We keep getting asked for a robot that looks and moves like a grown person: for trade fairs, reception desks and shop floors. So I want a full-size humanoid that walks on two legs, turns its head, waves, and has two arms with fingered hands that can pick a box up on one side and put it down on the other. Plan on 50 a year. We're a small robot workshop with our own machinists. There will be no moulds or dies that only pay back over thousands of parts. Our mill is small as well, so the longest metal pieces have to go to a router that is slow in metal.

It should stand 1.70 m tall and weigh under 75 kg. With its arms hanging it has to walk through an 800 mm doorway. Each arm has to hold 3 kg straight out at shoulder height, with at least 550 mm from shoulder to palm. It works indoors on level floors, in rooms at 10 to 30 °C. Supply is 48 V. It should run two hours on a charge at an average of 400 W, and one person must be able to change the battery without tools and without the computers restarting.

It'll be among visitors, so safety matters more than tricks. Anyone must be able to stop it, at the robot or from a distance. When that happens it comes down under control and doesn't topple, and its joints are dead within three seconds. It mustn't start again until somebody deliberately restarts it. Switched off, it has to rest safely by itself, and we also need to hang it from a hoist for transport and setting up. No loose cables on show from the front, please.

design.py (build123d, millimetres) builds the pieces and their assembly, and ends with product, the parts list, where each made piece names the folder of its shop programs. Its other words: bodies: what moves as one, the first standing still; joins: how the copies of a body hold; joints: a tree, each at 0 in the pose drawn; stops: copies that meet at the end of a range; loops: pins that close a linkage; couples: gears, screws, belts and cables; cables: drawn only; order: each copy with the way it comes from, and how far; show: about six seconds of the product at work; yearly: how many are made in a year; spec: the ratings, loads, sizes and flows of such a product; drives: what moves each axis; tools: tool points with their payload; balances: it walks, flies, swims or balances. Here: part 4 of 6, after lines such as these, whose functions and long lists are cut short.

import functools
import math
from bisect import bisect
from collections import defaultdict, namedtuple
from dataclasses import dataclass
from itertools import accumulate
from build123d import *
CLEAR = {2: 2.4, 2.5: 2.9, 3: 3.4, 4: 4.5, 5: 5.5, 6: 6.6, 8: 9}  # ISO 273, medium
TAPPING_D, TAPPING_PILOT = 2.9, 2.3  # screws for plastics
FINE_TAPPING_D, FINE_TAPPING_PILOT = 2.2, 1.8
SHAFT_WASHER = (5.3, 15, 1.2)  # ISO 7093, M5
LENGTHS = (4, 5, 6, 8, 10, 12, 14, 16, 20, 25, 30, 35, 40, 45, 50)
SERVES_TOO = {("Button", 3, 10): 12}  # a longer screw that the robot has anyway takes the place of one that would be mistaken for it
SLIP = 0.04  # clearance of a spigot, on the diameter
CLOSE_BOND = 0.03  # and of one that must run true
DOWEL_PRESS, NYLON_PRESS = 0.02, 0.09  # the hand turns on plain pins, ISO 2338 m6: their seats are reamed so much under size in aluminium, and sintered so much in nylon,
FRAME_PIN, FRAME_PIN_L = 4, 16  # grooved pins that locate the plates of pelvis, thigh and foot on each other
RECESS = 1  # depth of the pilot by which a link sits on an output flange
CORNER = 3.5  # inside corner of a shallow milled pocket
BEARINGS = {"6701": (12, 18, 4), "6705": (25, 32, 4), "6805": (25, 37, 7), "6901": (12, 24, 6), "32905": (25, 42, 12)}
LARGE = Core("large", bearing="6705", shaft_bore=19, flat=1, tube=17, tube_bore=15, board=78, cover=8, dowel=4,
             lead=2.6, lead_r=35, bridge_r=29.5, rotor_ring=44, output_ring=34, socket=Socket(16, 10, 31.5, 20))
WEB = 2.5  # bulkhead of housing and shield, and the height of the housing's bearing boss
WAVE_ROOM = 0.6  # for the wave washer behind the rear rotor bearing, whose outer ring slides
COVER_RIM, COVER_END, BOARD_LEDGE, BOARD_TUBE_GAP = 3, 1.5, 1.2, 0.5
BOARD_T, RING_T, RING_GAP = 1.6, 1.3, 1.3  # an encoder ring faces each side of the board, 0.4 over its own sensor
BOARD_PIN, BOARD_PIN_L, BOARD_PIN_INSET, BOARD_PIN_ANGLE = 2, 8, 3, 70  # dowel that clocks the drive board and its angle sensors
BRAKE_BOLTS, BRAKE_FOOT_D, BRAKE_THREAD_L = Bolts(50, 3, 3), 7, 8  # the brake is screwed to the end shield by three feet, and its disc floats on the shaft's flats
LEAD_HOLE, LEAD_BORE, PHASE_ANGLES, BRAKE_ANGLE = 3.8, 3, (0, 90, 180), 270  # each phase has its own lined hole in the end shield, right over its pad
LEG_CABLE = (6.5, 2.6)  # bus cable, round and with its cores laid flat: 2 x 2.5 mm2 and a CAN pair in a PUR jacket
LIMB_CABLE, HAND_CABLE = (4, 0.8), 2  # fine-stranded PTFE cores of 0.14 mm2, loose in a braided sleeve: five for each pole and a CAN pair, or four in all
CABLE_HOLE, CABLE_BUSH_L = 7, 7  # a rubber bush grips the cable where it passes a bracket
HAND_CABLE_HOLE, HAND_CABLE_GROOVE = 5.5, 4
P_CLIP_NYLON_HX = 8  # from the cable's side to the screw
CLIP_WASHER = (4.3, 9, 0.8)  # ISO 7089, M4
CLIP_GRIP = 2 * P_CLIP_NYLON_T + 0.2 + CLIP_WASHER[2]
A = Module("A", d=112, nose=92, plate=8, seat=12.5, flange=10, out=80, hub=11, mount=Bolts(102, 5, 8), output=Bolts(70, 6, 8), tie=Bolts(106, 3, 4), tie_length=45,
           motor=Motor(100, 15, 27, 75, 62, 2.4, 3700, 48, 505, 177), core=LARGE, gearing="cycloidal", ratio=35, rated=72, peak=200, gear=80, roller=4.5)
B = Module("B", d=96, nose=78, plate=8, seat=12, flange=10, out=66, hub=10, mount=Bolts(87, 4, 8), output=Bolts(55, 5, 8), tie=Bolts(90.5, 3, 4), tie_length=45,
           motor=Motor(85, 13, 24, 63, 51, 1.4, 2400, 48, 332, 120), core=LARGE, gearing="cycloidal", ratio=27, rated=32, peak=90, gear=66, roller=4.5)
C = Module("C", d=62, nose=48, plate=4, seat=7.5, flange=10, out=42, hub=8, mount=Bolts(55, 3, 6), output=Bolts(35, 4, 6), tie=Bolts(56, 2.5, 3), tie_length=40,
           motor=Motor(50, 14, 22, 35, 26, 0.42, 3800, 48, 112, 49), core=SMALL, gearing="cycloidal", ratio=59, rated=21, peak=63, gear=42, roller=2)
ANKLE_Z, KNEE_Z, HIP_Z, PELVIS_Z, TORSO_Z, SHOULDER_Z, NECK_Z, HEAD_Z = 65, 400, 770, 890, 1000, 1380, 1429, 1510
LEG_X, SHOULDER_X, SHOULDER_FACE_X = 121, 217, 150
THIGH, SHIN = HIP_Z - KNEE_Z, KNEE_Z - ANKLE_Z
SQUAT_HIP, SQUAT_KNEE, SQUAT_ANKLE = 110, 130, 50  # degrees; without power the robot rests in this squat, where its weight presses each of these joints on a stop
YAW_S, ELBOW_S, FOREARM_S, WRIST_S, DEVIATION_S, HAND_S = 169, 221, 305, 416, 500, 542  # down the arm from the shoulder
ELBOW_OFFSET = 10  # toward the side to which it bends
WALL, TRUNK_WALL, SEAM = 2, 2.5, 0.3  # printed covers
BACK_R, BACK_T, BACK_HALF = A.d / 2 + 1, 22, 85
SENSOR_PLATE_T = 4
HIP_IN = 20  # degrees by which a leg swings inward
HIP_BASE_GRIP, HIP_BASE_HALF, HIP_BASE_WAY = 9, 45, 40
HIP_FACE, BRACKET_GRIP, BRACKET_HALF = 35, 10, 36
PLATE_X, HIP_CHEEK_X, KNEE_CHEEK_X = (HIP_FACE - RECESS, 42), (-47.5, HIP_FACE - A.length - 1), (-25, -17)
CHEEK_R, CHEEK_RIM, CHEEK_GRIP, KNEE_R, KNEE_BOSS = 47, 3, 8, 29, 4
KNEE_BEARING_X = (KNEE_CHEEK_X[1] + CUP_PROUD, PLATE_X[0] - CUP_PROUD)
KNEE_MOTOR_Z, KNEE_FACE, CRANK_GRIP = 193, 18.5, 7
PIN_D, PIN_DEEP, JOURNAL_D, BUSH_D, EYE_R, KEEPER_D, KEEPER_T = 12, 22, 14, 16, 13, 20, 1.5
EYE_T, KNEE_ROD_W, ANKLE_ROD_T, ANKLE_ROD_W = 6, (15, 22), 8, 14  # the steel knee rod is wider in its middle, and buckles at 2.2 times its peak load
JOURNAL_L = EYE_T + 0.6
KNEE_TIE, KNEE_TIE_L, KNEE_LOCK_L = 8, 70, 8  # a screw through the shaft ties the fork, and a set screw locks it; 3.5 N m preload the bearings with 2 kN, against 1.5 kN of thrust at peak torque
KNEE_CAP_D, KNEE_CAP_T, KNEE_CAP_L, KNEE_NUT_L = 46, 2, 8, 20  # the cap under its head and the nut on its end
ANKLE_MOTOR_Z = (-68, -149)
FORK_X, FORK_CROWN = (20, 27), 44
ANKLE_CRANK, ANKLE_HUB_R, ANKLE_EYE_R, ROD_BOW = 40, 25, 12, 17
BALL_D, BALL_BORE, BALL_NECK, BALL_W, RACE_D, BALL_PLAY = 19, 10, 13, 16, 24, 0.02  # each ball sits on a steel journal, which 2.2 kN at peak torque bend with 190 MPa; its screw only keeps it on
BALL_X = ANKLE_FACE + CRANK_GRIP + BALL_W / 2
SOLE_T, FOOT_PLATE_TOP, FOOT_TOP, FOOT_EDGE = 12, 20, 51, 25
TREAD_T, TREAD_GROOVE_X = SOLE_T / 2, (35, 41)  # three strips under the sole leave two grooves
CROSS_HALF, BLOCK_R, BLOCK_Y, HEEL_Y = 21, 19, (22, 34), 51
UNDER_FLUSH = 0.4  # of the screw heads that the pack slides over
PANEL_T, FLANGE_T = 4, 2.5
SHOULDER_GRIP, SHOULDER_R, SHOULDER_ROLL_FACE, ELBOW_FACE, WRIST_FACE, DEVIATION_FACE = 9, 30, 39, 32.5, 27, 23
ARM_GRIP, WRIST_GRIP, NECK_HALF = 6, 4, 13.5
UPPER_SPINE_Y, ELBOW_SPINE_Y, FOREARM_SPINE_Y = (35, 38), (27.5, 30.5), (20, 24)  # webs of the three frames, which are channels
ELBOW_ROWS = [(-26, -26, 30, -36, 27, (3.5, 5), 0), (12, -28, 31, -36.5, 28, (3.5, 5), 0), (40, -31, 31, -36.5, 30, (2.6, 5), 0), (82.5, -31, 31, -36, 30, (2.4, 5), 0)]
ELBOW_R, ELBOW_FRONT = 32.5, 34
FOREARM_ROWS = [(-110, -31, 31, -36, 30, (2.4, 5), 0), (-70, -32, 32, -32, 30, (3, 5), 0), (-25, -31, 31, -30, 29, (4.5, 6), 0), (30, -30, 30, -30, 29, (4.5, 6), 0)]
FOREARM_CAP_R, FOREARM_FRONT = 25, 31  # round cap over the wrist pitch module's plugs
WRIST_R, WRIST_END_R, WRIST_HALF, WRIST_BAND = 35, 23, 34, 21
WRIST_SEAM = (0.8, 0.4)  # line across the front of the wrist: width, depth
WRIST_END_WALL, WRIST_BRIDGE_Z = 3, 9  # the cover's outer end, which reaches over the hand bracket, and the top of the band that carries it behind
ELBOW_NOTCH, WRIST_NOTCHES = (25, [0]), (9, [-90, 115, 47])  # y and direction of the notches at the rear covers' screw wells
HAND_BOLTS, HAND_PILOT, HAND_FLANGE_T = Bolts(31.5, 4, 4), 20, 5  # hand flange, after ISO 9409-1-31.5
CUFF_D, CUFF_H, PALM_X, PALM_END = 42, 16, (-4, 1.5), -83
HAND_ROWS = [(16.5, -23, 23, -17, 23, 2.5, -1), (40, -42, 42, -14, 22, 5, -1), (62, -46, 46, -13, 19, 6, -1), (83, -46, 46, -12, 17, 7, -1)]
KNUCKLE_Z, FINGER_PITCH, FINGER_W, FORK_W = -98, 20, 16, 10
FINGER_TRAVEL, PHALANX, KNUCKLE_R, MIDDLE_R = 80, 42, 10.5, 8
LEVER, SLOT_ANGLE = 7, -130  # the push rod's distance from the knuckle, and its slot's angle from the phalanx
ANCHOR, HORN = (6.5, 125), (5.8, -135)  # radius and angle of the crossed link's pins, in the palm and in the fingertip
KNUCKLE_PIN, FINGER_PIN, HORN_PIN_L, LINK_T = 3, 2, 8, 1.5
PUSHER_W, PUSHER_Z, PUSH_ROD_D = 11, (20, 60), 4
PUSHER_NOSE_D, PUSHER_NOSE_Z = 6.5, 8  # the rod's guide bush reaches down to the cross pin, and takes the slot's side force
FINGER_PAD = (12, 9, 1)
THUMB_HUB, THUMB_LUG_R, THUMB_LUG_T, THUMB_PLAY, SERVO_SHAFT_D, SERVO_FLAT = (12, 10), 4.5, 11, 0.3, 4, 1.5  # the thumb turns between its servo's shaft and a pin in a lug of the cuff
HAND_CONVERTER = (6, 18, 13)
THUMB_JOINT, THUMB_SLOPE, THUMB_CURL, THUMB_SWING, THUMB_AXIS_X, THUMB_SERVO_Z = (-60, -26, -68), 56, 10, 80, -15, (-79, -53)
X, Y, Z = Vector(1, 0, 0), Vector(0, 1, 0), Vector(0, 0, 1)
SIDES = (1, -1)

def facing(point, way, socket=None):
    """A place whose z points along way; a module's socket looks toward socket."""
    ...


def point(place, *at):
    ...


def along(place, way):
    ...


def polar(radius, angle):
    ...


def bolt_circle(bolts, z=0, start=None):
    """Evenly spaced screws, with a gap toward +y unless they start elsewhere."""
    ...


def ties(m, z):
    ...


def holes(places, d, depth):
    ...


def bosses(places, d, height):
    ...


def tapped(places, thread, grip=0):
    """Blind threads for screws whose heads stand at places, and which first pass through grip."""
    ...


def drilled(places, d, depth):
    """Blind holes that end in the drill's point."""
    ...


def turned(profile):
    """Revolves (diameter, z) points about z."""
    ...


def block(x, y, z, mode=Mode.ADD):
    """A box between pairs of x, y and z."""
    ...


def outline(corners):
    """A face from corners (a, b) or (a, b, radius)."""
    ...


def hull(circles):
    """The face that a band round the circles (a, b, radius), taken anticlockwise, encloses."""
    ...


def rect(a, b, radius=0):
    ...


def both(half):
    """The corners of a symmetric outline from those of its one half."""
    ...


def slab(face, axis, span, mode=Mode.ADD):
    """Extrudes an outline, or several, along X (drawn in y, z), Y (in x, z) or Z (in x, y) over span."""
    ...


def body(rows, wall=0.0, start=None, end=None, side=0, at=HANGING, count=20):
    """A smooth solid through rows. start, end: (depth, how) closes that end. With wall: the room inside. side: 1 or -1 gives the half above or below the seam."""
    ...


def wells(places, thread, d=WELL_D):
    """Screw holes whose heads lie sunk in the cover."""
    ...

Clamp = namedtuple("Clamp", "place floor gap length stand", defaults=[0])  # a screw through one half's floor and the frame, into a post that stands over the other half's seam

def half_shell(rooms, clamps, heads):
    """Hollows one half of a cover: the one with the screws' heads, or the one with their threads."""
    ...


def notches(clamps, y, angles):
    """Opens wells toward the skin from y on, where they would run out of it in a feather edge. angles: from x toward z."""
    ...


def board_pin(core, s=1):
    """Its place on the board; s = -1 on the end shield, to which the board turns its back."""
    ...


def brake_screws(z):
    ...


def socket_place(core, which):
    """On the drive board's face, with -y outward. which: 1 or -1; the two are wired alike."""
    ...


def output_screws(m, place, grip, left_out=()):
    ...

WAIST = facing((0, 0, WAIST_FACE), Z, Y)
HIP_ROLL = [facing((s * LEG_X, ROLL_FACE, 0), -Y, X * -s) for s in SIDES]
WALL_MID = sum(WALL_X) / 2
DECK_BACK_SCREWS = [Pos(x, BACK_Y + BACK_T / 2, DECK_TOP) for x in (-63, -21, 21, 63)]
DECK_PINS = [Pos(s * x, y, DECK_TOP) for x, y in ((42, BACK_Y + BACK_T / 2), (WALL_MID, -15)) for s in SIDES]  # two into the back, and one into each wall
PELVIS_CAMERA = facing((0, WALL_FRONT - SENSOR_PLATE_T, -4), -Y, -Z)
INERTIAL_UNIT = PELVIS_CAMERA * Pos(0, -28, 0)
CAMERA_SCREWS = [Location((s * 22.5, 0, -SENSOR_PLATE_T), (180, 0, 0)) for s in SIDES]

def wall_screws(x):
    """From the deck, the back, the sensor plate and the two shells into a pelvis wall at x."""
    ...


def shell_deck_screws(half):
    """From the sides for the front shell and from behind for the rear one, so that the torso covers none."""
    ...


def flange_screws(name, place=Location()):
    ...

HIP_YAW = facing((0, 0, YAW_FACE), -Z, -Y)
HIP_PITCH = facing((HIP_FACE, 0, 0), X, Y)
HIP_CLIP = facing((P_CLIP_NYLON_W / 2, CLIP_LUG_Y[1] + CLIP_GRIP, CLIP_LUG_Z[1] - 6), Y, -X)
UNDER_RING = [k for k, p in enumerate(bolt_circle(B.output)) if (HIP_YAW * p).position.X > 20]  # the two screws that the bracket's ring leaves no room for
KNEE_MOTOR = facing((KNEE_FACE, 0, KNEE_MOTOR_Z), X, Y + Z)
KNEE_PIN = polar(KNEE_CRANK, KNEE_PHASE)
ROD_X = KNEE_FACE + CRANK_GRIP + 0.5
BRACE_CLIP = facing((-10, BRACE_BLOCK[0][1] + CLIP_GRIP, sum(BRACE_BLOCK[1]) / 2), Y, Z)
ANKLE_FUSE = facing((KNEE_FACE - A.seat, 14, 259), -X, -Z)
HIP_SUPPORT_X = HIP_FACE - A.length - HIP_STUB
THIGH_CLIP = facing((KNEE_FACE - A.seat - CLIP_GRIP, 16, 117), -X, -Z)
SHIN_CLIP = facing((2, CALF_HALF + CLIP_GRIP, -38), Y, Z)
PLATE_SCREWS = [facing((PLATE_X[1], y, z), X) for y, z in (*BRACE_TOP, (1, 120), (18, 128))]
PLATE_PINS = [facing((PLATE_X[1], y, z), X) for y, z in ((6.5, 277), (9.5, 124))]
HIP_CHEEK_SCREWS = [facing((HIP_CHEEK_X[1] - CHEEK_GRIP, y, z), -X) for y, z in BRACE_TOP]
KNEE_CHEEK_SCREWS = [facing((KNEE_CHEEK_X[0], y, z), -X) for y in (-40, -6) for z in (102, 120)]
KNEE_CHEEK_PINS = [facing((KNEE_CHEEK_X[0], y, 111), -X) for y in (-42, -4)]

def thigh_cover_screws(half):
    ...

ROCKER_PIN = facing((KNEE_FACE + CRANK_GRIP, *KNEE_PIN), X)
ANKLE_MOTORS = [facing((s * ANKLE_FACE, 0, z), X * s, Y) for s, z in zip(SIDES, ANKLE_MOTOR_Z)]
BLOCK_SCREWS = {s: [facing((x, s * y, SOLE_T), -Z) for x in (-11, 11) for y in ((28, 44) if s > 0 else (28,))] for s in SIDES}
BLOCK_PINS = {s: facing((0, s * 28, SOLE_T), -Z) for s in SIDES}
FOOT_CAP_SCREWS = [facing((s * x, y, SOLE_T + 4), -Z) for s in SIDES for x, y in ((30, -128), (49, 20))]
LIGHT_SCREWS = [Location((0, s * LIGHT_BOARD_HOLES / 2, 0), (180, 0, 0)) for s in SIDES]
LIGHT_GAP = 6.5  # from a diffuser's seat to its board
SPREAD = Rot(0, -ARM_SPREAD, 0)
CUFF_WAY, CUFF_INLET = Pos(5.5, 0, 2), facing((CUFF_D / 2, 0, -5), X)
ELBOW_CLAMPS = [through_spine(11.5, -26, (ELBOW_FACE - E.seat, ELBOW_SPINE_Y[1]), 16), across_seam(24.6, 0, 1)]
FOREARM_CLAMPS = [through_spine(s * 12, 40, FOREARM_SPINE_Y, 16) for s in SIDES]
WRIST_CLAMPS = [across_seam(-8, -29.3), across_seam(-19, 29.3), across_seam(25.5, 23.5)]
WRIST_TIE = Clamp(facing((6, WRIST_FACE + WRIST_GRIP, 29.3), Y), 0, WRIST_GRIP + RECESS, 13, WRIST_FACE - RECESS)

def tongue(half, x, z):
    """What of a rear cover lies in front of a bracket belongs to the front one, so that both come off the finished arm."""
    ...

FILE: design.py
def cover_drum(x, r, front, inset, half):
    """The round part of a cover over a module that lies along y."""
    with BuildPart() as drum:
        start = inset - front if half > 0 else -bool(inset)
        bosses([facing((x, start, 0), Y)], 2 * (r - inset), front - inset - start)
        if half > 0:
            fillet(drum.edges().sort_by(Axis.Y)[0], 4 - inset)
    return drum.part


@functools.cache
def make_elbow_cover(half):
    drum, drum_room = (cover_drum(-ELBOW_OFFSET, ELBOW_R, ELBOW_FRONT, wall, half) for wall in (0, WALL))
    outer, room = (body(ELBOW_ROWS, wall, start=(28, "barrel"), side=min(half, 0)) for wall in (0, WALL))
    with BuildPart() as cover:
        add(outer)
        add(drum)
        tongue(half, (-NECK_HALF - 2, NECK_HALF + 0.5), (10, 40))
        half_shell([room, drum_room], ELBOW_CLAMPS, heads=half < 0)
        slab(outline([(-60, -50), (-24, -50), (1, -22), (40, -22), (40, 50), (-60, 50)]), Y, (ELBOW_FACE - RECESS - 0.6, 50), Mode.SUBTRACT)  # the elbow bracket swings here
        if half < 0:
            block((1, 17), (ELBOW_SPINE_Y[1], 50), (-22, 0), Mode.SUBTRACT)  # the lower post ends flush with that opening
            notches(ELBOW_CLAMPS[1:], *ELBOW_NOTCH)
    return cover.part


def make_forearm_cover(half):
    outer, room = (body(FOREARM_ROWS, wall, end=(30, "barrel"), side=min(half, 0), count=26) for wall in (0, WALL))
    cap, cap_room = (cover_drum(0, FOREARM_CAP_R, FOREARM_FRONT, wall, 1) for wall in (0, WALL))
    with BuildPart() as cover:
        add(outer)
        if half > 0:
            add(cap)
        tongue(half, (-NECK_HALF - 0.5, NECK_HALF + 0.5), (-40, -10))
        half_shell([room, *[cap_room] * (half > 0)], FOREARM_CLAMPS, heads=half < 0)
        block((-40, 40), (WRIST_FACE - RECESS - 0.5, 40), (-40, 26), Mode.SUBTRACT)  # the wrist bracket swings here
    return cover.part


def wrist_drum(inset):
    with BuildPart() as drum:
        revolve(outline(both([(WRIST_HALF - inset, 0), (WRIST_HALF - inset, WRIST_END_R - inset / 3, 6 - inset), (WRIST_BAND - inset / 2, WRIST_R - inset, 6 - inset)])), Axis.X)
    return drum.part


@functools.cache
def make_wrist_cover(half):
    drum, (width, depth) = wrist_drum(0), WRIST_SEAM
    room = split(wrist_drum(WALL - 0.4), Plane.YZ.offset(WRIST_HALF - WRIST_END_WALL), Keep.BOTTOM)
    seam = Solid.make_box(80, 35, width, Plane((-40, -40, -width / 2))) - wrist_drum(depth)
    front = Solid.make_box(80, 40, 80, Plane((-40, -40, -40))) + Solid.make_box(NECK_HALF + 21.2, 40, 14.8, Plane((-NECK_HALF - 0.4, 0, 25.2)))  # with a tongue that reaches the wrist bracket
    with BuildPart() as cover:
        add(drum)
        add(seam, mode=Mode.SUBTRACT)
        add(front, mode=Mode.INTERSECT if half > 0 else Mode.SUBTRACT)
        half_shell([room], WRIST_CLAMPS + [WRIST_TIE] * (half > 0), heads=half < 0)
        block((DEVIATION_FACE - RECESS - 0.7, DEVIATION_FACE + WRIST_GRIP + 0.7), (-40, 40), (-40, -2), Mode.SUBTRACT)  # the hand bracket swings here
        extrude(Plane.YZ.offset(DEVIATION_FACE) * (rect((-40, 40), (-40, -2)) - Face(Wire.make_circle(WRIST_END_R + 1))), 20, dir=X, mode=Mode.SUBTRACT)
        slab(rect((-13, -3), (-8, 6), 3), Z, (28, 40), Mode.SUBTRACT)
        if half < 0:
            block((-NECK_HALF - 0.6, 21), (WRIST_FACE - RECESS - 0.6, 40), (WRIST_BRIDGE_Z, 40), Mode.SUBTRACT)  # the wrist bracket enters here
            block((-NECK_HALF - 0.6, 21), (0, 40), (20, 40), Mode.SUBTRACT)
            notches(WRIST_CLAMPS, *WRIST_NOTCHES)
    return cover.part


# ---- Hand. A phalanx hangs along -z from its joint, and bends about y toward -x


def swung(radius, angle):
    return Vector(-radius * math.sin(math.radians(angle)), 0, -radius * math.cos(math.radians(angle)))


def cross_holes(points, d, length):
    holes([facing(p + Y * length / 2, Y) for p in points], d, length)


KNUCKLES = [Pos(0, (k - 1.5) * FINGER_PITCH, KNUCKLE_Z) for k in range(4)]
PALM_HALF = 2 * FINGER_PITCH + 2
THUMB = Pos(THUMB_JOINT) * Rot(0, THUMB_SLOPE, 0) * Rot(0, 0, 180)
THUMB_SERVO = Pos(THUMB_AXIS_X, THUMB_JOINT[1], THUMB_SERVO_Z[1])
THUMB_PIVOT = Pos(THUMB_AXIS_X, THUMB_JOINT[1], THUMB_LUG_T - CUFF_H)
THUMB_SET_SCREW = THUMB_SERVO * facing((0, -SERVO_FLAT - 6, 5), -Y)
FINGERTIP_FACE = ((-MIDDLE_R, -19), (-16, -39))
THUMB_TIP = (21, 6.5)  # length, and radius of its end
PUSHER_SCREWS = [facing((PALM_X[0] + 2.5, 0, z), -X) for z in (PUSHER_Z[1] - 12, PUSHER_Z[1] - 4)]
SERVO_HOLES = [facing((PALM_X[1] - THUMB_AXIS_X, s * 5, z), X) for s in SIDES for z in (-6, -20)]
SERVO_SCREWS = SERVO_HOLES[:2]
HAND_CLAMPS = [Clamp(facing((PALM_X[0] - WALL, y, z), -X), WALL, PALM_X[1] - PALM_X[0], 16) for y, z in ((0, -72), (FINGER_PITCH, -58))]
LINK_LENGTH = (Z * -PHALANX + swung(*HORN) - swung(*ANCHOR)).length


def fingertip_bend(curl):
    """The angle at the middle joint that the crossed link gives at this curl."""
    reach = swung(ANCHOR[0], ANCHOR[1] - curl) + Z * PHALANX
    corner = math.acos((reach.length ** 2 + HORN[0] ** 2 - LINK_LENGTH ** 2) / (2 * reach.length * HORN[0]))
    return math.degrees(math.atan2(reach.X, reach.Z) + corner) - 180 - HORN[1]


def push(curl):
    """The height of the push rod's cross pin above the knuckle."""
    return LEVER / math.tan(math.radians(SLOT_ANGLE + curl))

def make_palm():
    with BuildPart() as palm:
        end = KNUCKLE_Z - 5
        turned([(0, 2), (HAND_PILOT - SLIP, 2), (HAND_PILOT - SLIP, 0), (CUFF_D, 0), (CUFF_D, -CUFF_H), (0, -CUFF_H)])
        slab(outline(both([(PALM_HALF, end), (PALM_HALF, -60, 20), (36.5, -39, 10), (15, -24, 7), (15, -CUFF_H, CORNER), (19, -CUFF_H), (19, 1 - CUFF_H)])), X, PALM_X)
        slab(hull([(0, 0, CUFF_D / 2), (THUMB_AXIS_X, THUMB_JOINT[1], THUMB_LUG_R)]), Z, (-CUFF_H, THUMB_LUG_T - CUFF_H))
        holes([THUMB_PIVOT], KNUCKLE_PIN - DOWEL_PRESS, THUMB_LUG_T)
        block((-9, 5), (-PALM_HALF, PALM_HALF), (end, PALM_END - 5))
        for knuckle in KNUCKLES:
            y = knuckle.position.Y
            slab(rect((y - FINGER_W / 2 - 0.3, y + FINGER_W / 2 + 0.3), (end - 10, PALM_END), CORNER), X, (-10, 10), Mode.SUBTRACT)
            wells([knuckle * p for p in PUSHER_SCREWS], 2, 4.4)
        cross_holes([Z * KNUCKLE_Z], KNUCKLE_PIN, 2 * PALM_HALF)
        cross_holes([Z * KNUCKLE_Z + swung(*ANCHOR)], FINGER_PIN, 2 * PALM_HALF)
        holes([c.place for c in HAND_CLAMPS], CLEAR[3], 8)
        holes([THUMB_SERVO * p for p in SERVO_SCREWS], CLEAR[2], 6)
        tapped(bolt_circle(HAND_BOLTS), HAND_BOLTS.thread)
        holes([CUFF_WAY], CABLE_HOLE, CUFF_H + 2)
        holes([CUFF_INLET], HAND_CABLE_HOLE, CUFF_D / 2 - CUFF_WAY.position.X)
        holes([facing((PALM_X[1], -6, -30), X)], 9, 6)  # for the thumb's leads
    return palm.part


def make_hand_cover(half):
    """half: 1 the back of the hand, -1 the pad of the palm."""
    with BuildPart() as cover:
        at = Plane((0, 0, 0), x_dir=-Z, z_dir=X)
        add(body(HAND_ROWS, side=half, at=at, count=10))
        half_shell([body(HAND_ROWS, WALL - 0.4, side=half, at=at, count=10)], HAND_CLAMPS, heads=half < 0)
        if half < 0:
            block((-30, 0), (-60, -14), (-100, 0), Mode.SUBTRACT)  # room for the thumb and its servo
    return cover.part


def knuckle_cuts():
    """The bore of a driven phalanx, and the slot for the push rod's cross pin."""
    cross_holes([Vector()], KNUCKLE_PIN + 0.2, FINGER_W)
    ends = [swung(r, SLOT_ANGLE) for r in (LEVER - 0.3, KNUCKLE_R + 2)]
    slab(hull([(p.X, p.Z, FINGER_PIN / 2 + 0.1) for p in ends]), Y, (-FINGER_W, FINGER_W), Mode.SUBTRACT)


def make_phalanx():
    with BuildPart() as phalanx:
        slab(hull([(0, 0, KNUCKLE_R), (0, -PHALANX, MIDDLE_R)]), Y, (-FINGER_W / 2, FINGER_W / 2))
        fillet(phalanx.edges().filter_by(Axis.Y, reverse=True), 1.5)
        slab(outline(both([(12, -60), (12, -30), (6.6, -30), (7.2, -15), (12, -15), (12, 15)])), Y, (-FORK_W / 2, FORK_W / 2), Mode.SUBTRACT)
        knuckle_cuts()
        with BuildSketch(Plane.XZ) as arc:  # the anchor shaft passes through here
            SlotArc(Edge.make_three_point_arc(*[(p.X, p.Z) for p in (swung(ANCHOR[0], ANCHOR[1] - f * FINGER_TRAVEL) for f in (0, 0.5, 1))]), FINGER_PIN + 0.6)
        extrude(arc.sketch, FINGER_W, both=True, mode=Mode.SUBTRACT)
        cross_holes([Z * -PHALANX], FINGER_PIN - NYLON_PRESS, FINGER_W)
    return phalanx.part


def make_fingertip():
    with BuildPart() as tip:
        r, half = MIDDLE_R, FINGER_W / 2 - 0.5
        slab(outline([(r, r, r), (-r, r, r), (*FINGERTIP_FACE[0], 12), (*FINGERTIP_FACE[1], 5.5), (-4, -45, 5.5), (r, -24, 18)]), Y, (-half, half))
        fillet(tip.edges().filter_by(Axis.Y, reverse=True), 2.7)
        for s in SIDES:
            block((-12, 12), (s * (FORK_W / 2 - 0.3), s * FINGER_W), (-9.5, 12), Mode.SUBTRACT)
        block((-12, 12), (-LINK_T / 2 - 0.3, LINK_T / 2 + 0.3), (-7.5, 12), Mode.SUBTRACT)
        cross_holes([Vector()], FINGER_PIN + 0.2, FINGER_W)
        cross_holes([swung(*HORN)], FINGER_PIN - NYLON_PRESS, FINGER_W)
    return tip.part


def make_finger_link():
    with BuildPart() as link:
        with BuildSketch(Plane.XZ):
            with Locations((0, 0), (0, -LINK_LENGTH)):
                Circle(2.4)
            Rectangle(3, LINK_LENGTH, align=(Align.CENTER, Align.MAX))
        extrude(amount=LINK_T / 2, both=True)
        cross_holes([Vector(), Z * -LINK_LENGTH], FINGER_PIN + 0.2, LINK_T)
    return link.part


def make_thumb_base():
    """About the thumb's joint. It holds the screw actuator; a set screw fixes it on the flat of the swing servo's shaft, and the cuff's pin bears its other end."""
    with BuildPart() as base:
        half, (low, high), inward, (hub, bore), tongue_half = FINGER_W / 2 + 0.5, PUSHER_Z, THUMB.inverse(), THUMB_HUB, FORK_W / 2 - 0.3
        foot, head = THUMB_SERVO_Z[1] + 1, -CUFF_H - THUMB_PLAY
        by_axis = lambda x, z, *corner: (*tuple(point(inward, THUMB_AXIS_X + x, THUMB_JOINT[1], z))[::2], *corner)
        hub_x, hub_z = by_axis(0, foot)
        heel = hub_z + (hub_x + 6) * math.tan(math.radians(THUMB_SLOPE))
        slab(outline([(-6, 12), (-6, heel, CORNER), by_axis(hub / 2, foot), by_axis(hub / 2, head), by_axis(-3.5, head), (14, high + 1, CORNER), (14, 12, 3)]), Y, (-half, half))
        slab(outline([(-4.5, -4.5, 4.4), (4.5, -4.5, 4.4), (4.5, 12), (-6, 12), (-4.5, 6)]), Y, (-tongue_half, tongue_half))
        slab(rect((-PUSHER_W / 2 - 0.3, PUSHER_W / 2 + 0.3), (low - 1, high + 1), 1.9), X, (LEVER - PUSHER_W / 2, 20), Mode.SUBTRACT)
        nose = PUSHER_NOSE_D / 2 + 0.25
        block((LEVER - nose, 20), (-tongue_half, tongue_half), (PUSHER_NOSE_Z - 0.5, low), Mode.SUBTRACT)
        wells([THUMB_PUSHER_SCREW], 2, 4.4)
        drilled([inward * THUMB_SERVO * facing((0, 0, 0), -Z)], SERVO_SHAFT_D, bore + 1)
        drilled([inward * THUMB_PIVOT], KNUCKLE_PIN + 0.1, FINGER_W + 0.8)
        holes([inward * THUMB_SET_SCREW * Pos(0, 0, 1)], 3, half)
        cross_holes([Vector()], KNUCKLE_PIN - DOWEL_PRESS, FINGER_W)
    return base.part


THUMB_PUSHER_SCREW = facing((PALM_X[0] + 2.5, 0, PUSHER_Z[0] + 18), -X)


def make_thumb_tip():
    with BuildPart() as tip:
        slab(hull([(0, 0, KNUCKLE_R), (0, -THUMB_TIP[0], THUMB_TIP[1])]), Y, (-FINGER_W / 2, FINGER_W / 2))
        fillet(tip.edges().filter_by(Axis.Y, reverse=True), 2)
        block((-15, 15), (-FORK_W / 2, FORK_W / 2), (-8, 15), Mode.SUBTRACT)
        knuckle_cuts()
    return tip.part


def make_finger_actuator():
    """Coreless motor, gear head, lead screw, position sensor and driver in one case; about the knuckle that it works."""
    with BuildPart() as case:
        slab(rect((LEVER - PUSHER_W / 2, LEVER + PUSHER_W / 2), (-PUSHER_W / 2, PUSHER_W / 2), 1), Z, PUSHER_Z)
        bosses([Pos(LEVER, 0, PUSHER_NOSE_Z)], PUSHER_NOSE_D, PUSHER_Z[0] - PUSHER_NOSE_Z)
        holes([facing((LEVER, 0, PUSHER_NOSE_Z), -Z)], PUSH_ROD_D + 0.1, PUSHER_Z[0] + 16 - PUSHER_NOSE_Z)
        holes([*PUSHER_SCREWS, THUMB_PUSHER_SCREW], 2, 7.5)
    return case.part


def make_push_rod():
    with BuildPart() as rod:
        bosses([Pos(0, 0, -1.8)], PUSH_ROD_D, 1.8 + PUSHER_Z[0] + 16 - push(0) - 0.1)
        Cylinder(FINGER_PIN / 2, FINGER_W - 1, rotation=(90, 0, 0))
    return rod.part


def make_finger_pad():
    with BuildPart() as pad:
        length, width, thickness = FINGER_PAD
        slab(rect((-length / 2, length / 2), (-width / 2, width / 2), 2), Z, (0, thickness))
    return pad.part


def pad_place(start, end, share):
    """On the gripping face between two points (x, z), at this share of the way."""
    a, b = (Vector(x, 0, z) for x, z in (start, end))
    return facing(a + (b - a) * share, Y.cross(b - a).normalized(), Y)


def gripping_face(length, end_r):
    lean = math.degrees(math.asin((KNUCKLE_R - end_r) / length))
    return [(x, z - down) for r, down in ((KNUCKLE_R, 0), (end_r, length)) for x, z in [polar(r, 180 + lean)]]


def make_thumb_servo():
    with BuildPart() as case:
        slab(rect((-5, PALM_X[0] - THUMB_AXIS_X), (-8, 8), 1), Z, (THUMB_SERVO_Z[0] - THUMB_SERVO_Z[1], 0))
        holes([Location()], 6.1, 5)
        holes(SERVO_HOLES, 2, 10)
    return case.part


def make_thumb_servo_shaft():
    with BuildPart() as shaft:
        bosses([Location()], SERVO_SHAFT_D - CLOSE_BOND, 10)
        block((-3, 3), (-3, -SERVO_FLAT), (1, 10), Mode.SUBTRACT)
        bosses([Pos(0, 0, -4.9)], 6, 5.9)
    return shaft.part


def make_hand_converter():
    with BuildPart() as converter:
        Box(*HAND_CONVERTER)
        fillet(converter.edges().filter_by(Axis.X), 1)
    return converter.part


# ---- Where each copy lies, what it moves with, and in which order it goes in

PLACES, BODIES, SCREWS = defaultdict(list), defaultdict(list, pelvis=[]), {}
JOINS, JOINTS, STOPS, LOOPS, COUPLES, DRIVES, CABLES, TOOLS, GROUPS = [], [], [], [], [], [], [], [], []
STANDARD = {"Cap": "ISO4762 M", "Button": "ISO7380 M", "Countersunk": "ISO10642 M", "Tapping": "TAPPING "}
REVERSIBLE = ("Phalanx", "Fingertip", "Thumb tip", "Finger actuator", "Thumb servo", "Hand bracket", "Knee rod", "Cable clip", "Hip cable clip")  # turned round, these serve the other side
TRUNK = ("pelvis", "torso", "neck", "head")


class Unit:
    """A sub-assembly. It is laid out for the left side; side -1 mirrors it, side 0 is the trunk."""

    def __init__(self, name, side=0):
        self.side, self.steps = side, []
        self.name = self.named(name)

    def named(self, name):
        return name if name in TRUNK else ("", "left ", "right ")[self.side] + name

    def xyz(self, v):
        return [round(c, 4) + 0.0 for c in (-v.X if self.side < 0 else v.X, v.Y, v.Z)]

    def turning(self, axis):
        return self.xyz(-axis if self.side < 0 else axis)

    def copy(self, piece, body, place):
        """A piece whose name starts with * has a left and a right form."""
        if self.side < 0 and piece in REVERSIBLE:
            place = place * Rot(0, 0, 180)
        if piece[0] == "*":
            piece = self.named(piece[1:]).capitalize()
        if self.side < 0:
            frame, flip = Plane(place), lambda v: Vector(-v.X, v.Y, v.Z)
            place = Plane(flip(frame.origin), x_dir=-flip(frame.x_dir), z_dir=flip(frame.z_dir)).location
        PLACES[piece].append(place)
        BODIES[self.named(body)].append(name := f"{piece}-{len(PLACES[piece])}")
        return name

    def step(self, names, *moves):
        """moves lead from the piece's place outward."""
        way = {"path": [self.xyz(v) for v in moves]} if len(moves) > 1 else {"from": self.xyz(moves[0].normalized()), "travel": round(moves[0].length)} if moves else {}
        self.steps.append({"put": names, **way})
        return names

    def put(self, piece, body, place, *moves, **joins):
        name = self.step([self.copy(piece, body, place)], *[along(place, v) for v in moves])[0]
        JOINS.extend([name, other, how] for how, other in joins.items())
        return name

    def take(self, unit, *moves):
        GROUPS.append({"group": unit.name, "steps": unit.steps})
        self.step(["@" + unit.name], *moves)

    def hand(self, side):
        """The same unit, worked on from one side."""
        view = Unit(self.name, side)
        view.steps = self.steps
        return view

    def screws(self, kind, d, body, places, grip=0, most=None, length=None, sunk=0):
        """The longest stock screws that pass through grip and enter the thread by no more than most."""
        length = length or max(n for n in LENGTHS if n <= grip + min(most or 99, 2.2 * d))
        length = SERVES_TOO.get((kind, d, length), length)
        piece = f"{kind} screw {'M' * (kind != 'Tapping')}{d}x{length}"
        SCREWS[piece] = {"bought": f"{STANDARD[kind]}{d}x{length}", "finish": "blackened steel" if kind == "Cap" else "zinc steel"}
        return self.step([self.copy(piece, body, p) for p in places], along(places[0], Z * (length + sunk + 2)))

    def bearing(self, size, place, inner, outer, move):
        """inner and outer are the bodies that the two rings move with."""
        return self.step([self.copy(f"Bearing {size} inner ring", inner, place), self.copy(f"Bearing {size} outer ring", outer, place)], along(place, move))

    def joint(self, name, on, moves, at, axis, span=None, kind="hinge", **more):
        JOINTS.append({"name": self.named(name), "type": kind, "on": self.named(on), "moves": self.named(moves), "at": self.xyz(at),
                       "axis": self.xyz(axis) if kind == "slide" else self.turning(axis), **({"range": span} if span else {}), **more})

    def stop(self, joint, at, *between):
        STOPS.append({"joint": self.named(joint), "at": at, "between": between})

    def loop(self, first, second, at, axis, **more):
        LOOPS.append({"between": [self.named(first), self.named(second)], "at": self.xyz(at), "axis": self.turning(axis), **more})

    def cable(self, d, *through):
        """through: body, point and direction of each place that the cable passes."""
        CABLES.append({"d": d, "finish": "black rubber", "through": [[self.named(body), self.xyz(at), self.xyz(way.normalized())] for body, at, way in through]})

    def module(self, m, joint, place, case, output, *moves, support=None, drive=None, last=False):
        """Builds a joint module aside, puts it into its link, screws it on and plugs it in. The last of a branch takes the terminator.
        support: the place of a bearing on the cover's stub, whose outer ring is returned."""
        unit, spin, size, core = Unit(joint + " module", self.side), joint + " rotor", m.name, m.core.name.capitalize()
        back, at, width, board = Z * -m.length, lambda z: place * Pos(0, 0, z), BEARINGS[m.core.bearing][2], place * m.board
        housing = unit.put(f"Housing {size}", case, place)
        front = unit.bearing(m.core.bearing, at(m.gear_end - WEB), spin, case, back)
        stator = unit.put(f"Stator {size}", case, place, back, glue=housing)
        shaft = unit.put(f"Rotor shaft {size}", spin, place, back, press=front[0])
        rotor = unit.put(f"Rotor {size}", spin, at(m.stack_top - m.motor.stack - m.magnet_over), back, glue=shaft)
        if m.brake:
            unit.step([unit.copy("Brake body", case, place), unit.copy("Brake disc", spin, place)], along(place, back))
        rear = unit.bearing(m.core.bearing, at(m.rear_boss - width), spin, case, back)
        end, driver, cap = (Unit(f"{joint} {name}", self.side) for name in ("shield", "driver", "cover"))
        shield = end.put(f"End shield {size}", case, place)
        for lead in m.leads:
            end.put("Lead bush", case, place * lead, Z * 10, glue=shield)
        end.put("Grooved pin 2x8", case, place * Pos(*board_pin(m.core, -(self.side or 1)), m.shield_top - BOARD_PIN_L), Z * -10, press=shield)
        end.put(f"{core} wave washer", case, at(m.rear_boss - width - WAVE_ROOM), Z * 10)
        unit.take(end, along(place, back))
        if m.brake:
            unit.screws("Countersunk", BRAKE_BOLTS.thread, case, placed(place, brake_screws(m.board_top + UNDER_FLUSH)), m.shield_top - m.board_top)
        unit.put(f"{core} rotor encoder ring", spin, at(m.board_top + RING_GAP), back, press=shaft)
        gear = unit.step([unit.copy(f"Reducer {part} {size}", body, place) for part, body in (("ring", case), ("output", output), ("input", spin))], along(place, -back))
        pcb, sockets, kind = driver.put(f"{core} drive board", case, board), [board * socket_place(m.core, which) for which in SIDES], "large " * (m.core is LARGE)
        mates = [driver.put(f"{kind}module socket".capitalize(), case, p, Z * 10, solder=pcb) for p in sockets]
        unit.take(driver, along(place, back))
        unit.put(f"{core} output encoder ring", output, board * Pos(0, 0, BOARD_T + RING_GAP), -back)
        lid, outer = cap.put("Hip module cover" if support else f"Module cover {size}", case, place), None
        if support:  # pressed on while the bare cover lies on the anvil
            inner, outer = cap.bearing("6805", support, case, output, Z * 12)
            JOINS.append([inner, lid, "press"])
        cap.put(f"{core} tube bush", case, board, Z * -12, press=lid)
        for angle in PHASE_ANGLES * (m.core is LARGE):
            cap.put("Gap pad", case, board * Rot(0, 0, angle) * Pos(m.core.bridge_r, 0, 0), Z * -12, glue=lid)
        unit.take(cap, along(place, back))
        unit.screws("Cap", m.tie.thread, case, [place * p * Rot(180, 0, 0) for p in ties(m, m.board_top - COVER_RIM)], length=m.tie_length)
        JOINS.extend([[front[1], housing, "glue"], [rear[0], shaft, "press"], [gear[2], shaft, "glue"]])
        self.joint(spin, case, spin, place.position, along(place, Z))
        driven = next(j for j in JOINTS if j["name"] == self.named(joint))
        sense = round(Vector(driven["axis"]).dot(Vector(JOINTS[-1]["axis"]))) * (1 if driven["on"] == self.named(case) else -1)
        COUPLES.append({"follows": self.named(spin), "drive": self.named(joint), "ratio": -sense * m.ratio, "between": [gear[2], gear[1]], "unit": True})
        DRIVES.append({"joint": self.named(joint), "by": [stator, rotor], "rated": m.rated, "peak": m.peak, "speed": round(6 * m.motor.rpm / m.ratio), "brake": bool(m.brake), **(drive or {})})
        self.module_leads(m, case, place)
        self.take(unit, *(moves or [along(place, back)]))
        self.screws("Button", m.mount.thread, case, [place * p for p in bolt_circle(m.mount, m.plate - m.seat)], m.plate, m.flange - 1)
        for name, p, mate in zip(("bus plug", "terminator" if last else "bus plug"), sockets, mates):
            self.put(f"{kind}{name}".capitalize(), case, p, Y * -10 if m.core is LARGE else Z * 6, snap=mate)
        return outer

    def module_leads(self, m, body, place):
        """From the winding and the brake through the end shield to the drive board."""
        slot, pad = m.motor.d / 2 - 2.5 - m.core.lead_r, m.board_top - m.shield_top - BOARD_T / 2
        start = [(slot, m.brake + 1.5, -Z), (slot, 4.6, -Z), (slot / 2, 2.2, -X), (0, -1, -Z)] if m.brake else [(0, 1.5, -Z)]
        for lead in placed(place, m.leads[:3]):
            self.cable(m.core.lead, *[(body, point(lead, x, 0, z), along(lead, way)) for x, z, way in [*start, (0, pad, -Z)]])
        for lead in placed(place, m.leads[3:]):
            for y in (-0.9, 0.9):
                self.cable(0.9, *[(body, point(lead, 0, y, z), along(lead, -Z)) for z in (m.brake_low - m.shield_top + 0.5, pad)])

    def bolt_output(self, m, body, place, grip, left_out=()):
        self.screws("Countersunk", m.output.thread, body, output_screws(m, place, grip, left_out), grip, m.hub - 0.5)


PELVIS_AT, TORSO_AT, HEAD_AT = Pos(0, 0, PELVIS_Z), Pos(0, 0, TORSO_Z), Pos(0, 0, HEAD_Z)
ROLL_AT, HIP_AT, KNEE_AT, ANKLE_AT, FOOT_AT = (Pos(LEG_X, 0, z) for z in (PELVIS_Z, HIP_Z, KNEE_Z, ANKLE_Z, 0))
SHOULDER_AT = Pos(SHOULDER_X, 0, SHOULDER_Z)
ARM_AT, ELBOW_AT, FOREARM_AT, WRIST_AT, HAND_AT = (SHOULDER_AT * SPREAD * Pos(0, 0, -s) for s in (0, ELBOW_S, WRIST_S, DEVIATION_S, HAND_S))


def placed(at, places):
    return [at * p for p in places]


def fit_flanged(unit, name, body, place):
    unit.put(name, body, place, Z * 20)
    unit.screws("Button", 3, body, flange_screws(name, place), FLANGE_T, PANEL_T)


def fit_light(unit, piece, body, place, seat, **joins):
    unit.put(piece, body, place, Z * -40, **joins)
    board = place * seat * Pos(0, 0, -LIGHT_GAP - BOARD_T)
    unit.put("Light board", body, board, Z * -20)
    unit.screws("Tapping", FINE_TAPPING_D, body, placed(board, LIGHT_SCREWS), length=6.5)


def fit_covers(unit, threads, heads, body, at, clamps, way):
    unit.put(threads, body, at, way * 70)
    unit.put(heads, body, at, way * -70)
    for c in clamps:
        unit.screws("Tapping", TAPPING_D, body, [at * c.place], length=c.length)


def fit_clip(unit, body, place, cable=LIMB_CABLE, most=7):
    unit.put("Cable clip" if cable is LIMB_CABLE else "Hip cable clip", body, place * Pos(-cable[0] / 2 - P_CLIP_NYLON_HX, 0, -CLIP_GRIP), Z * 15)
    unit.put("Clip washer", body, place * Pos(0, 0, -CLIP_WASHER[2]), Z * 10)
    unit.screws("Button", 4, body, [place], CLIP_GRIP, most)


def fit_bush(unit, body, way, bracket, piece="Cable bush"):
    unit.put(piece, body, way * Pos(0, 0, -CABLE_BUSH_L), Z * 10, glue=bracket)


def fit_end_washer(unit, body, end):
    unit.put("Shaft washer", body, end, Z * 10)
    unit.screws("Button", 5, body, [end * Pos(0, 0, SHAFT_WASHER[2])], SHAFT_WASHER[2], 9)


def fit_pins(unit, body, places, *pieces):
    for place in places:
        pin = unit.put(f"Grooved pin {FRAME_PIN}x{FRAME_PIN_L}", body, place * Pos(0, 0, -FRAME_PIN_L), Z * 20)
        JOINS.extend([pin, piece, "press"] for piece in pieces)


def fit_pelvis(robot):
    at = PELVIS_AT
    deck = robot.put("Pelvis deck", "pelvis", at)
    robot.joint("waist", "pelvis", "torso", point(at * WAIST), Z, [-90, 90])
    robot.module(B, "waist", at * WAIST, "pelvis", "torso", last=True)
    fit_pins(robot, "pelvis", placed(at, DECK_PINS[:2]), deck, robot.put("Pelvis back", "pelvis", at, Z * -30))
    robot.screws("Cap", 5, "pelvis", placed(at, DECK_BACK_SCREWS), B.plate)
    for s, pin in zip(SIDES, DECK_PINS[2:]):
        fit_pins(robot, "pelvis", [at * pin], deck, robot.put("Pelvis wall", "pelvis", at * Pos(s * WALL_MID, 0, 0), Z * -120))
        for places, grip in zip(wall_screws(s * WALL_MID), (B.plate, BACK_T)):
            robot.screws("Cap", 4, "pelvis", placed(at, places), grip)
    sensors = Unit("pelvis sensors")
    sensors.put("Sensor plate", "pelvis", at)
    sensors.put("Pelvis camera", "pelvis", at * PELVIS_CAMERA, Z * 20)
    sensors.screws("Button", 3, "pelvis", placed(at * PELVIS_CAMERA, CAMERA_SCREWS), SENSOR_PLATE_T, 5)
    fit_flanged(sensors, "Inertial unit", "pelvis", at * INERTIAL_UNIT)
    robot.take(sensors, Y * -30)
    robot.screws("Button", 4, "pelvis", [at * p for s in SIDES for p in wall_screws(s * WALL_MID)[2]], SENSOR_PLATE_T)


def fit_pelvis_shells(robot):
    front = Unit("pelvis front")
    front.put("Slot window", "pelvis", PELVIS_AT, Y * 100, glue=front.put("Pelvis front shell", "pelvis", PELVIS_AT))
    robot.take(front, Y * -120)
    robot.put("Pelvis rear shell", "pelvis", PELVIS_AT, Y * 160)
    for place in [p for half in SIDES for p in shell_deck_screws(half)]:
        robot.screws("Button", 4, "pelvis", [PELVIS_AT * place], 3)
    robot.screws("Button", 4, "pelvis", [PELVIS_AT * p for s in SIDES for p in wall_screws(s * WALL_MID)[3]], 3)


def fit_hip(robot):
    roll, yaw, pitch = PELVIS_AT * HIP_ROLL[0], ROLL_AT * HIP_YAW, HIP_AT * HIP_PITCH
    robot.joint("hip roll", "pelvis", "hip", ROLL_AT.position, -Y, [-HIP_IN, 40])
    robot.joint("hip yaw", "hip", "hip drum", yaw.position, Z, [-45, 45])
    robot.joint("hip pitch", "hip drum", "thigh", HIP_AT.position, -X, [-30, SQUAT_HIP])
    robot.module(A, "hip roll", roll, "pelvis", "hip")
    robot.put("Hip base", "hip", ROLL_AT, Y * -130)
    robot.bolt_output(A, "hip", roll, HIP_BASE_GRIP)
    robot.module(B, "hip yaw", yaw, "hip", "hip drum", Z * 18, Y * -120)
    bracket = robot.put("*thigh bracket", "hip drum", HIP_AT, Z * -30)
    robot.bolt_output(B, "hip drum", yaw, BRACKET_GRIP, UNDER_RING)
    support = robot.module(A, "hip pitch", pitch, "hip drum", "thigh", X * -42, Y * -140, support=HIP_AT * facing((HIP_SUPPORT_X, 0, 0), -X))
    fit_clip(robot, "hip drum", HIP_AT * HIP_CLIP, LEG_CABLE, most=5)
    return support, bracket


def lower_leg(side):
    leg, ankle = Unit("lower leg", side), ANKLE_AT.position
    leg.joint("knee", "thigh", "shin", KNEE_AT.position, X, [0, SQUAT_KNEE])
    leg.joint("ankle pitch", "shin", "ankle", ankle, X, [-SQUAT_ANKLE, 45])
    leg.joint("ankle roll", "ankle", "foot", ankle, Y, [-22, 22])
    shin = leg.put("*shin", "shin", KNEE_AT)
    leg.put("Link pin", "shin", KNEE_AT * ROCKER_PIN, Z * 30, press=shin)  # pressed while the bare shin lies on the anvil
    knee_shaft = leg.put("Knee shaft", "shin", KNEE_AT * facing((0, 0, 0), X), Z * 70, press=shin)
    fit_clip(leg, "shin", KNEE_AT * SHIN_CLIP)
    cross = leg.put("Ankle cross", "ankle", ANKLE_AT, Z * -40)
    shaft = leg.put("Pitch shaft", "ankle", facing(ankle, X), Z * 60, press=cross)
    for s in SIDES:
        end = facing(ankle + X * s * FORK_X[1], X * s)
        inner, outer = leg.bearing("6901", end * Pos(0, 0, -BEARINGS["6901"][2]), "ankle", "shin", Z * 12)
        JOINS.extend([[inner, shaft, "press"], [outer, shin, "press"]])
        fit_end_washer(leg, "ankle", end)
    stands = {}
    for s, name in ((-1, "Front ankle block"), (1, "Rear ankle block")):
        pin = leg.put("Roll pin", "ankle", facing(ankle + Y * s * CROSS_HALF, Y * s), Z * 20, press=cross)
        inner, outer = leg.bearing("6901", facing(ankle + Y * s * BLOCK_Y[0], Y * s), "ankle", "foot", Z * 12)
        JOINS.append([inner, pin, "press"])
        stands[s] = leg.put(name, "foot", FOOT_AT, Y * s * 20, glue=outer)
    leg.put("Heel bar", "foot", facing(ankle + Y * ANKLE_CRANK, X), Z * 60, press=stands[1])
    axes = ("ankle pitch", "ankle roll")  # both modules turn both axes, together 126 N m in pitch and 100 in roll; each is listed with one axis
    for k, level in enumerate(("upper", "lower")):
        place, crank = KNEE_AT * ANKLE_MOTORS[k], level + " ankle crank"
        leg.joint(crank, "shin", crank, place.position, X)
        leg.module(C, crank, place, "shin", crank, drive={"joint": leg.named(axes[k]), "with": leg.named(axes[1 - k])}, last=level == "lower")
        arm = Unit(crank + " with stud", side)
        lever = arm.put("Ankle crank", crank, place)
        arm.put("Ball stud", crank, place * Pos(0, -ANKLE_CRANK, 0), Z * -30, press=lever)
        leg.take(arm, along(place, Z * 20))
        leg.stop("ankle pitch", -SQUAT_ANKLE, lever, shin)
        leg.bolt_output(C, crank, place, CRANK_GRIP)
    for s, z, level, size in zip(SIDES, ANKLE_MOTOR_Z, ("upper", "lower"), ("long", "short")):
        rod, name, low = Unit(size + " rod", side), size + " ankle rod", ankle + X * s * BALL_X + Y * ANKLE_CRANK
        ends = {"foot": low, level + " ankle crank": low + Z * (SHIN + z)}
        bar = rod.put(name.capitalize(), name, Pos(low))
        for carrier, centre in ends.items():
            race, _ = rod.step([rod.copy("Rod bearing race", name, facing(centre, X)), rod.copy("Rod bearing ball", carrier, facing(centre, X))], X * 20)
            JOINS.append([race, bar, "press"])
        leg.take(rod, X * s * 40)
        for carrier, centre in ends.items():
            fit_end_washer(leg, carrier, facing(centre + X * s * BALL_W / 2, X * s))
        leg.joint(name, level + " ankle crank", name, low + Z * (SHIN + z), X, kind="ball")
        leg.loop(name, "foot", low, X, type="ball")
    foot = Unit("foot", side)
    plate = foot.put("Foot plate", "foot", FOOT_AT)
    foot.put("Foot cap", "foot", FOOT_AT, Z * 20)
    foot.screws("Tapping", TAPPING_D, "foot", placed(FOOT_AT, FOOT_CAP_SCREWS), length=13)
    leg.take(foot, Z * -60)
    for s in SIDES:
        fit_pins(leg, "foot", [FOOT_AT * BLOCK_PINS[s]], plate, stands[s])
    leg.screws("Countersunk", 5, "foot", placed(FOOT_AT, BLOCK_SCREWS[1] + BLOCK_SCREWS[-1]), FOOT_PLATE_TOP - SOLE_T)
    sole = leg.put("Sole", "foot", FOOT_AT, Z * -20, glue=plate)
    leg.put("Middle tread", "foot", FOOT_AT, Z * -20, glue=sole)
    leg.put("Side tread", "foot", FOOT_AT, Z * -20, glue=sole)
    leg.put("Side tread", "foot", FOOT_AT * Location((0, 0, TREAD_T), (0, 180, 0)), Z * 20, glue=sole)
    return leg, shin, knee_shaft

def fit_leg(robot, support, bracket):
    at, leg = KNEE_AT, Unit("leg", robot.side)
    lower, shin, knee_shaft = lower_leg(robot.side)
    brace = leg.put("*thigh brace", "thigh", at)
    fit_flanged(leg, "Ankle fuse", "thigh", at * ANKLE_FUSE)
    leg.joint("knee crank", "thigh", "knee crank", point(at * KNEE_MOTOR), X)
    leg.module(A, "knee crank", at * KNEE_MOTOR, "thigh", "knee crank", drive={"joint": leg.named("knee")})
    leg.put("*knee crank", "knee crank", at * Pos(0, 0, KNEE_MOTOR_Z), X * 30)
    leg.bolt_output(A, "knee crank", at * KNEE_MOTOR, CRANK_GRIP)
    fit_clip(leg, "thigh", at * BRACE_CLIP, LEG_CABLE)
    fit_clip(leg, "thigh", at * THIGH_CLIP)
    cheek = leg.put("*knee cheek", "thigh", at, X * -40)
    fit_pins(leg, "thigh", placed(at, KNEE_CHEEK_PINS), cheek, brace)
    leg.screws("Countersunk", 5, "thigh", placed(at, KNEE_CHEEK_SCREWS), 8)
    inside = leg.bearing("32905", at * facing((KNEE_BEARING_X[0], 0, 0), -X), "shin", "thigh", Z * -20)
    leg.take(lower, X * 90)
    rod, pins = Unit("knee link", robot.side), [point(at, ROD_X, KNEE_PIN[0], KNEE_PIN[1] + z) for z in (0, KNEE_MOTOR_Z)]
    bar = rod.put("Knee rod", "knee rod", Pos(pins[0] + X * EYE_T / 2))
    for pin in pins:
        rod.put("Link bush", "knee rod", facing(pin, X), Z * 12, press=bar)
    leg.take(rod, X * 30)
    for carrier, pin in zip(("shin", "knee crank"), pins):
        keeper = facing(pin + X * (JOURNAL_L + KEEPER_T - 0.5), X)
        leg.put("Rod keeper", carrier, keeper, Z * 10)
        leg.screws("Countersunk", 3, carrier, [keeper], length=6)
    leg.joint("knee rod", "knee crank", "knee rod", pins[1] + X * EYE_T / 2, X)
    leg.loop("knee rod", "shin", pins[0] + X * EYE_T / 2, X)
    robot.put("*hip cheek", "thigh", at, X * -13, Z * -120, glue=support)
    robot.take(leg, Y * -140)
    robot.screws("Cap", 5, "thigh", placed(at, HIP_CHEEK_SCREWS), CHEEK_GRIP, sunk=HIP_CHEEK_X[1] - HIP_CHEEK_X[0] - CHEEK_GRIP)
    flank = Unit("thigh plate with bearing", robot.side)
    plate = flank.put("*thigh plate", "thigh", at)
    outside = flank.bearing("32905", at * facing((KNEE_BEARING_X[1], 0, 0), X), "shin", "thigh", Z * -20)
    robot.take(flank, X * 60)  # the ram bears on the inner ring through the plate, the anvil on the shaft through the cheek
    robot.bolt_output(A, "thigh", HIP_AT * HIP_PITCH, PLATE_X[1] - HIP_FACE)
    fit_pins(robot, "thigh", placed(at, PLATE_PINS), plate, brace)
    robot.screws("Countersunk", 5, "thigh", placed(at, PLATE_SCREWS), 8)
    JOINS.extend([[inside[0], knee_shaft, "press"], [outside[0], knee_shaft, "press"], [inside[1], cheek, "press"], [outside[1], plate, "press"]])
    head, foot = at * facing((PLATE_X[1] + KNEE_BOSS + KNEE_CAP_T, 0, 0), X), at * facing((KNEE_CHEEK_X[0] - KNEE_BOSS - KNEE_CAP_T, 0, 0), -X)
    robot.put("Knee cap", "thigh", head, Z * 15)
    robot.put("Knee nut", "thigh", foot, Z * 25)
    robot.screws("Countersunk", KNEE_TIE, "thigh", [head], length=KNEE_TIE_L)
    robot.put("Set screw M8x8", "thigh", head * Location((0, 0, -KNEE_TIE_L - KNEE_LOCK_L), (180, 0, 0)), Z * 15)
    robot.stop("hip pitch", SQUAT_HIP, plate, bracket)
    robot.stop("knee", SQUAT_KNEE, shin, brace)
    for half, name in zip(SIDES, ("*front thigh cover", "*rear thigh cover")):
        robot.put(name, "thigh", at, Y * -half * 100)
        for places in thigh_cover_screws(half):
            robot.screws("Button", 3, "thigh", placed(at, places), 0.5 + WALL)
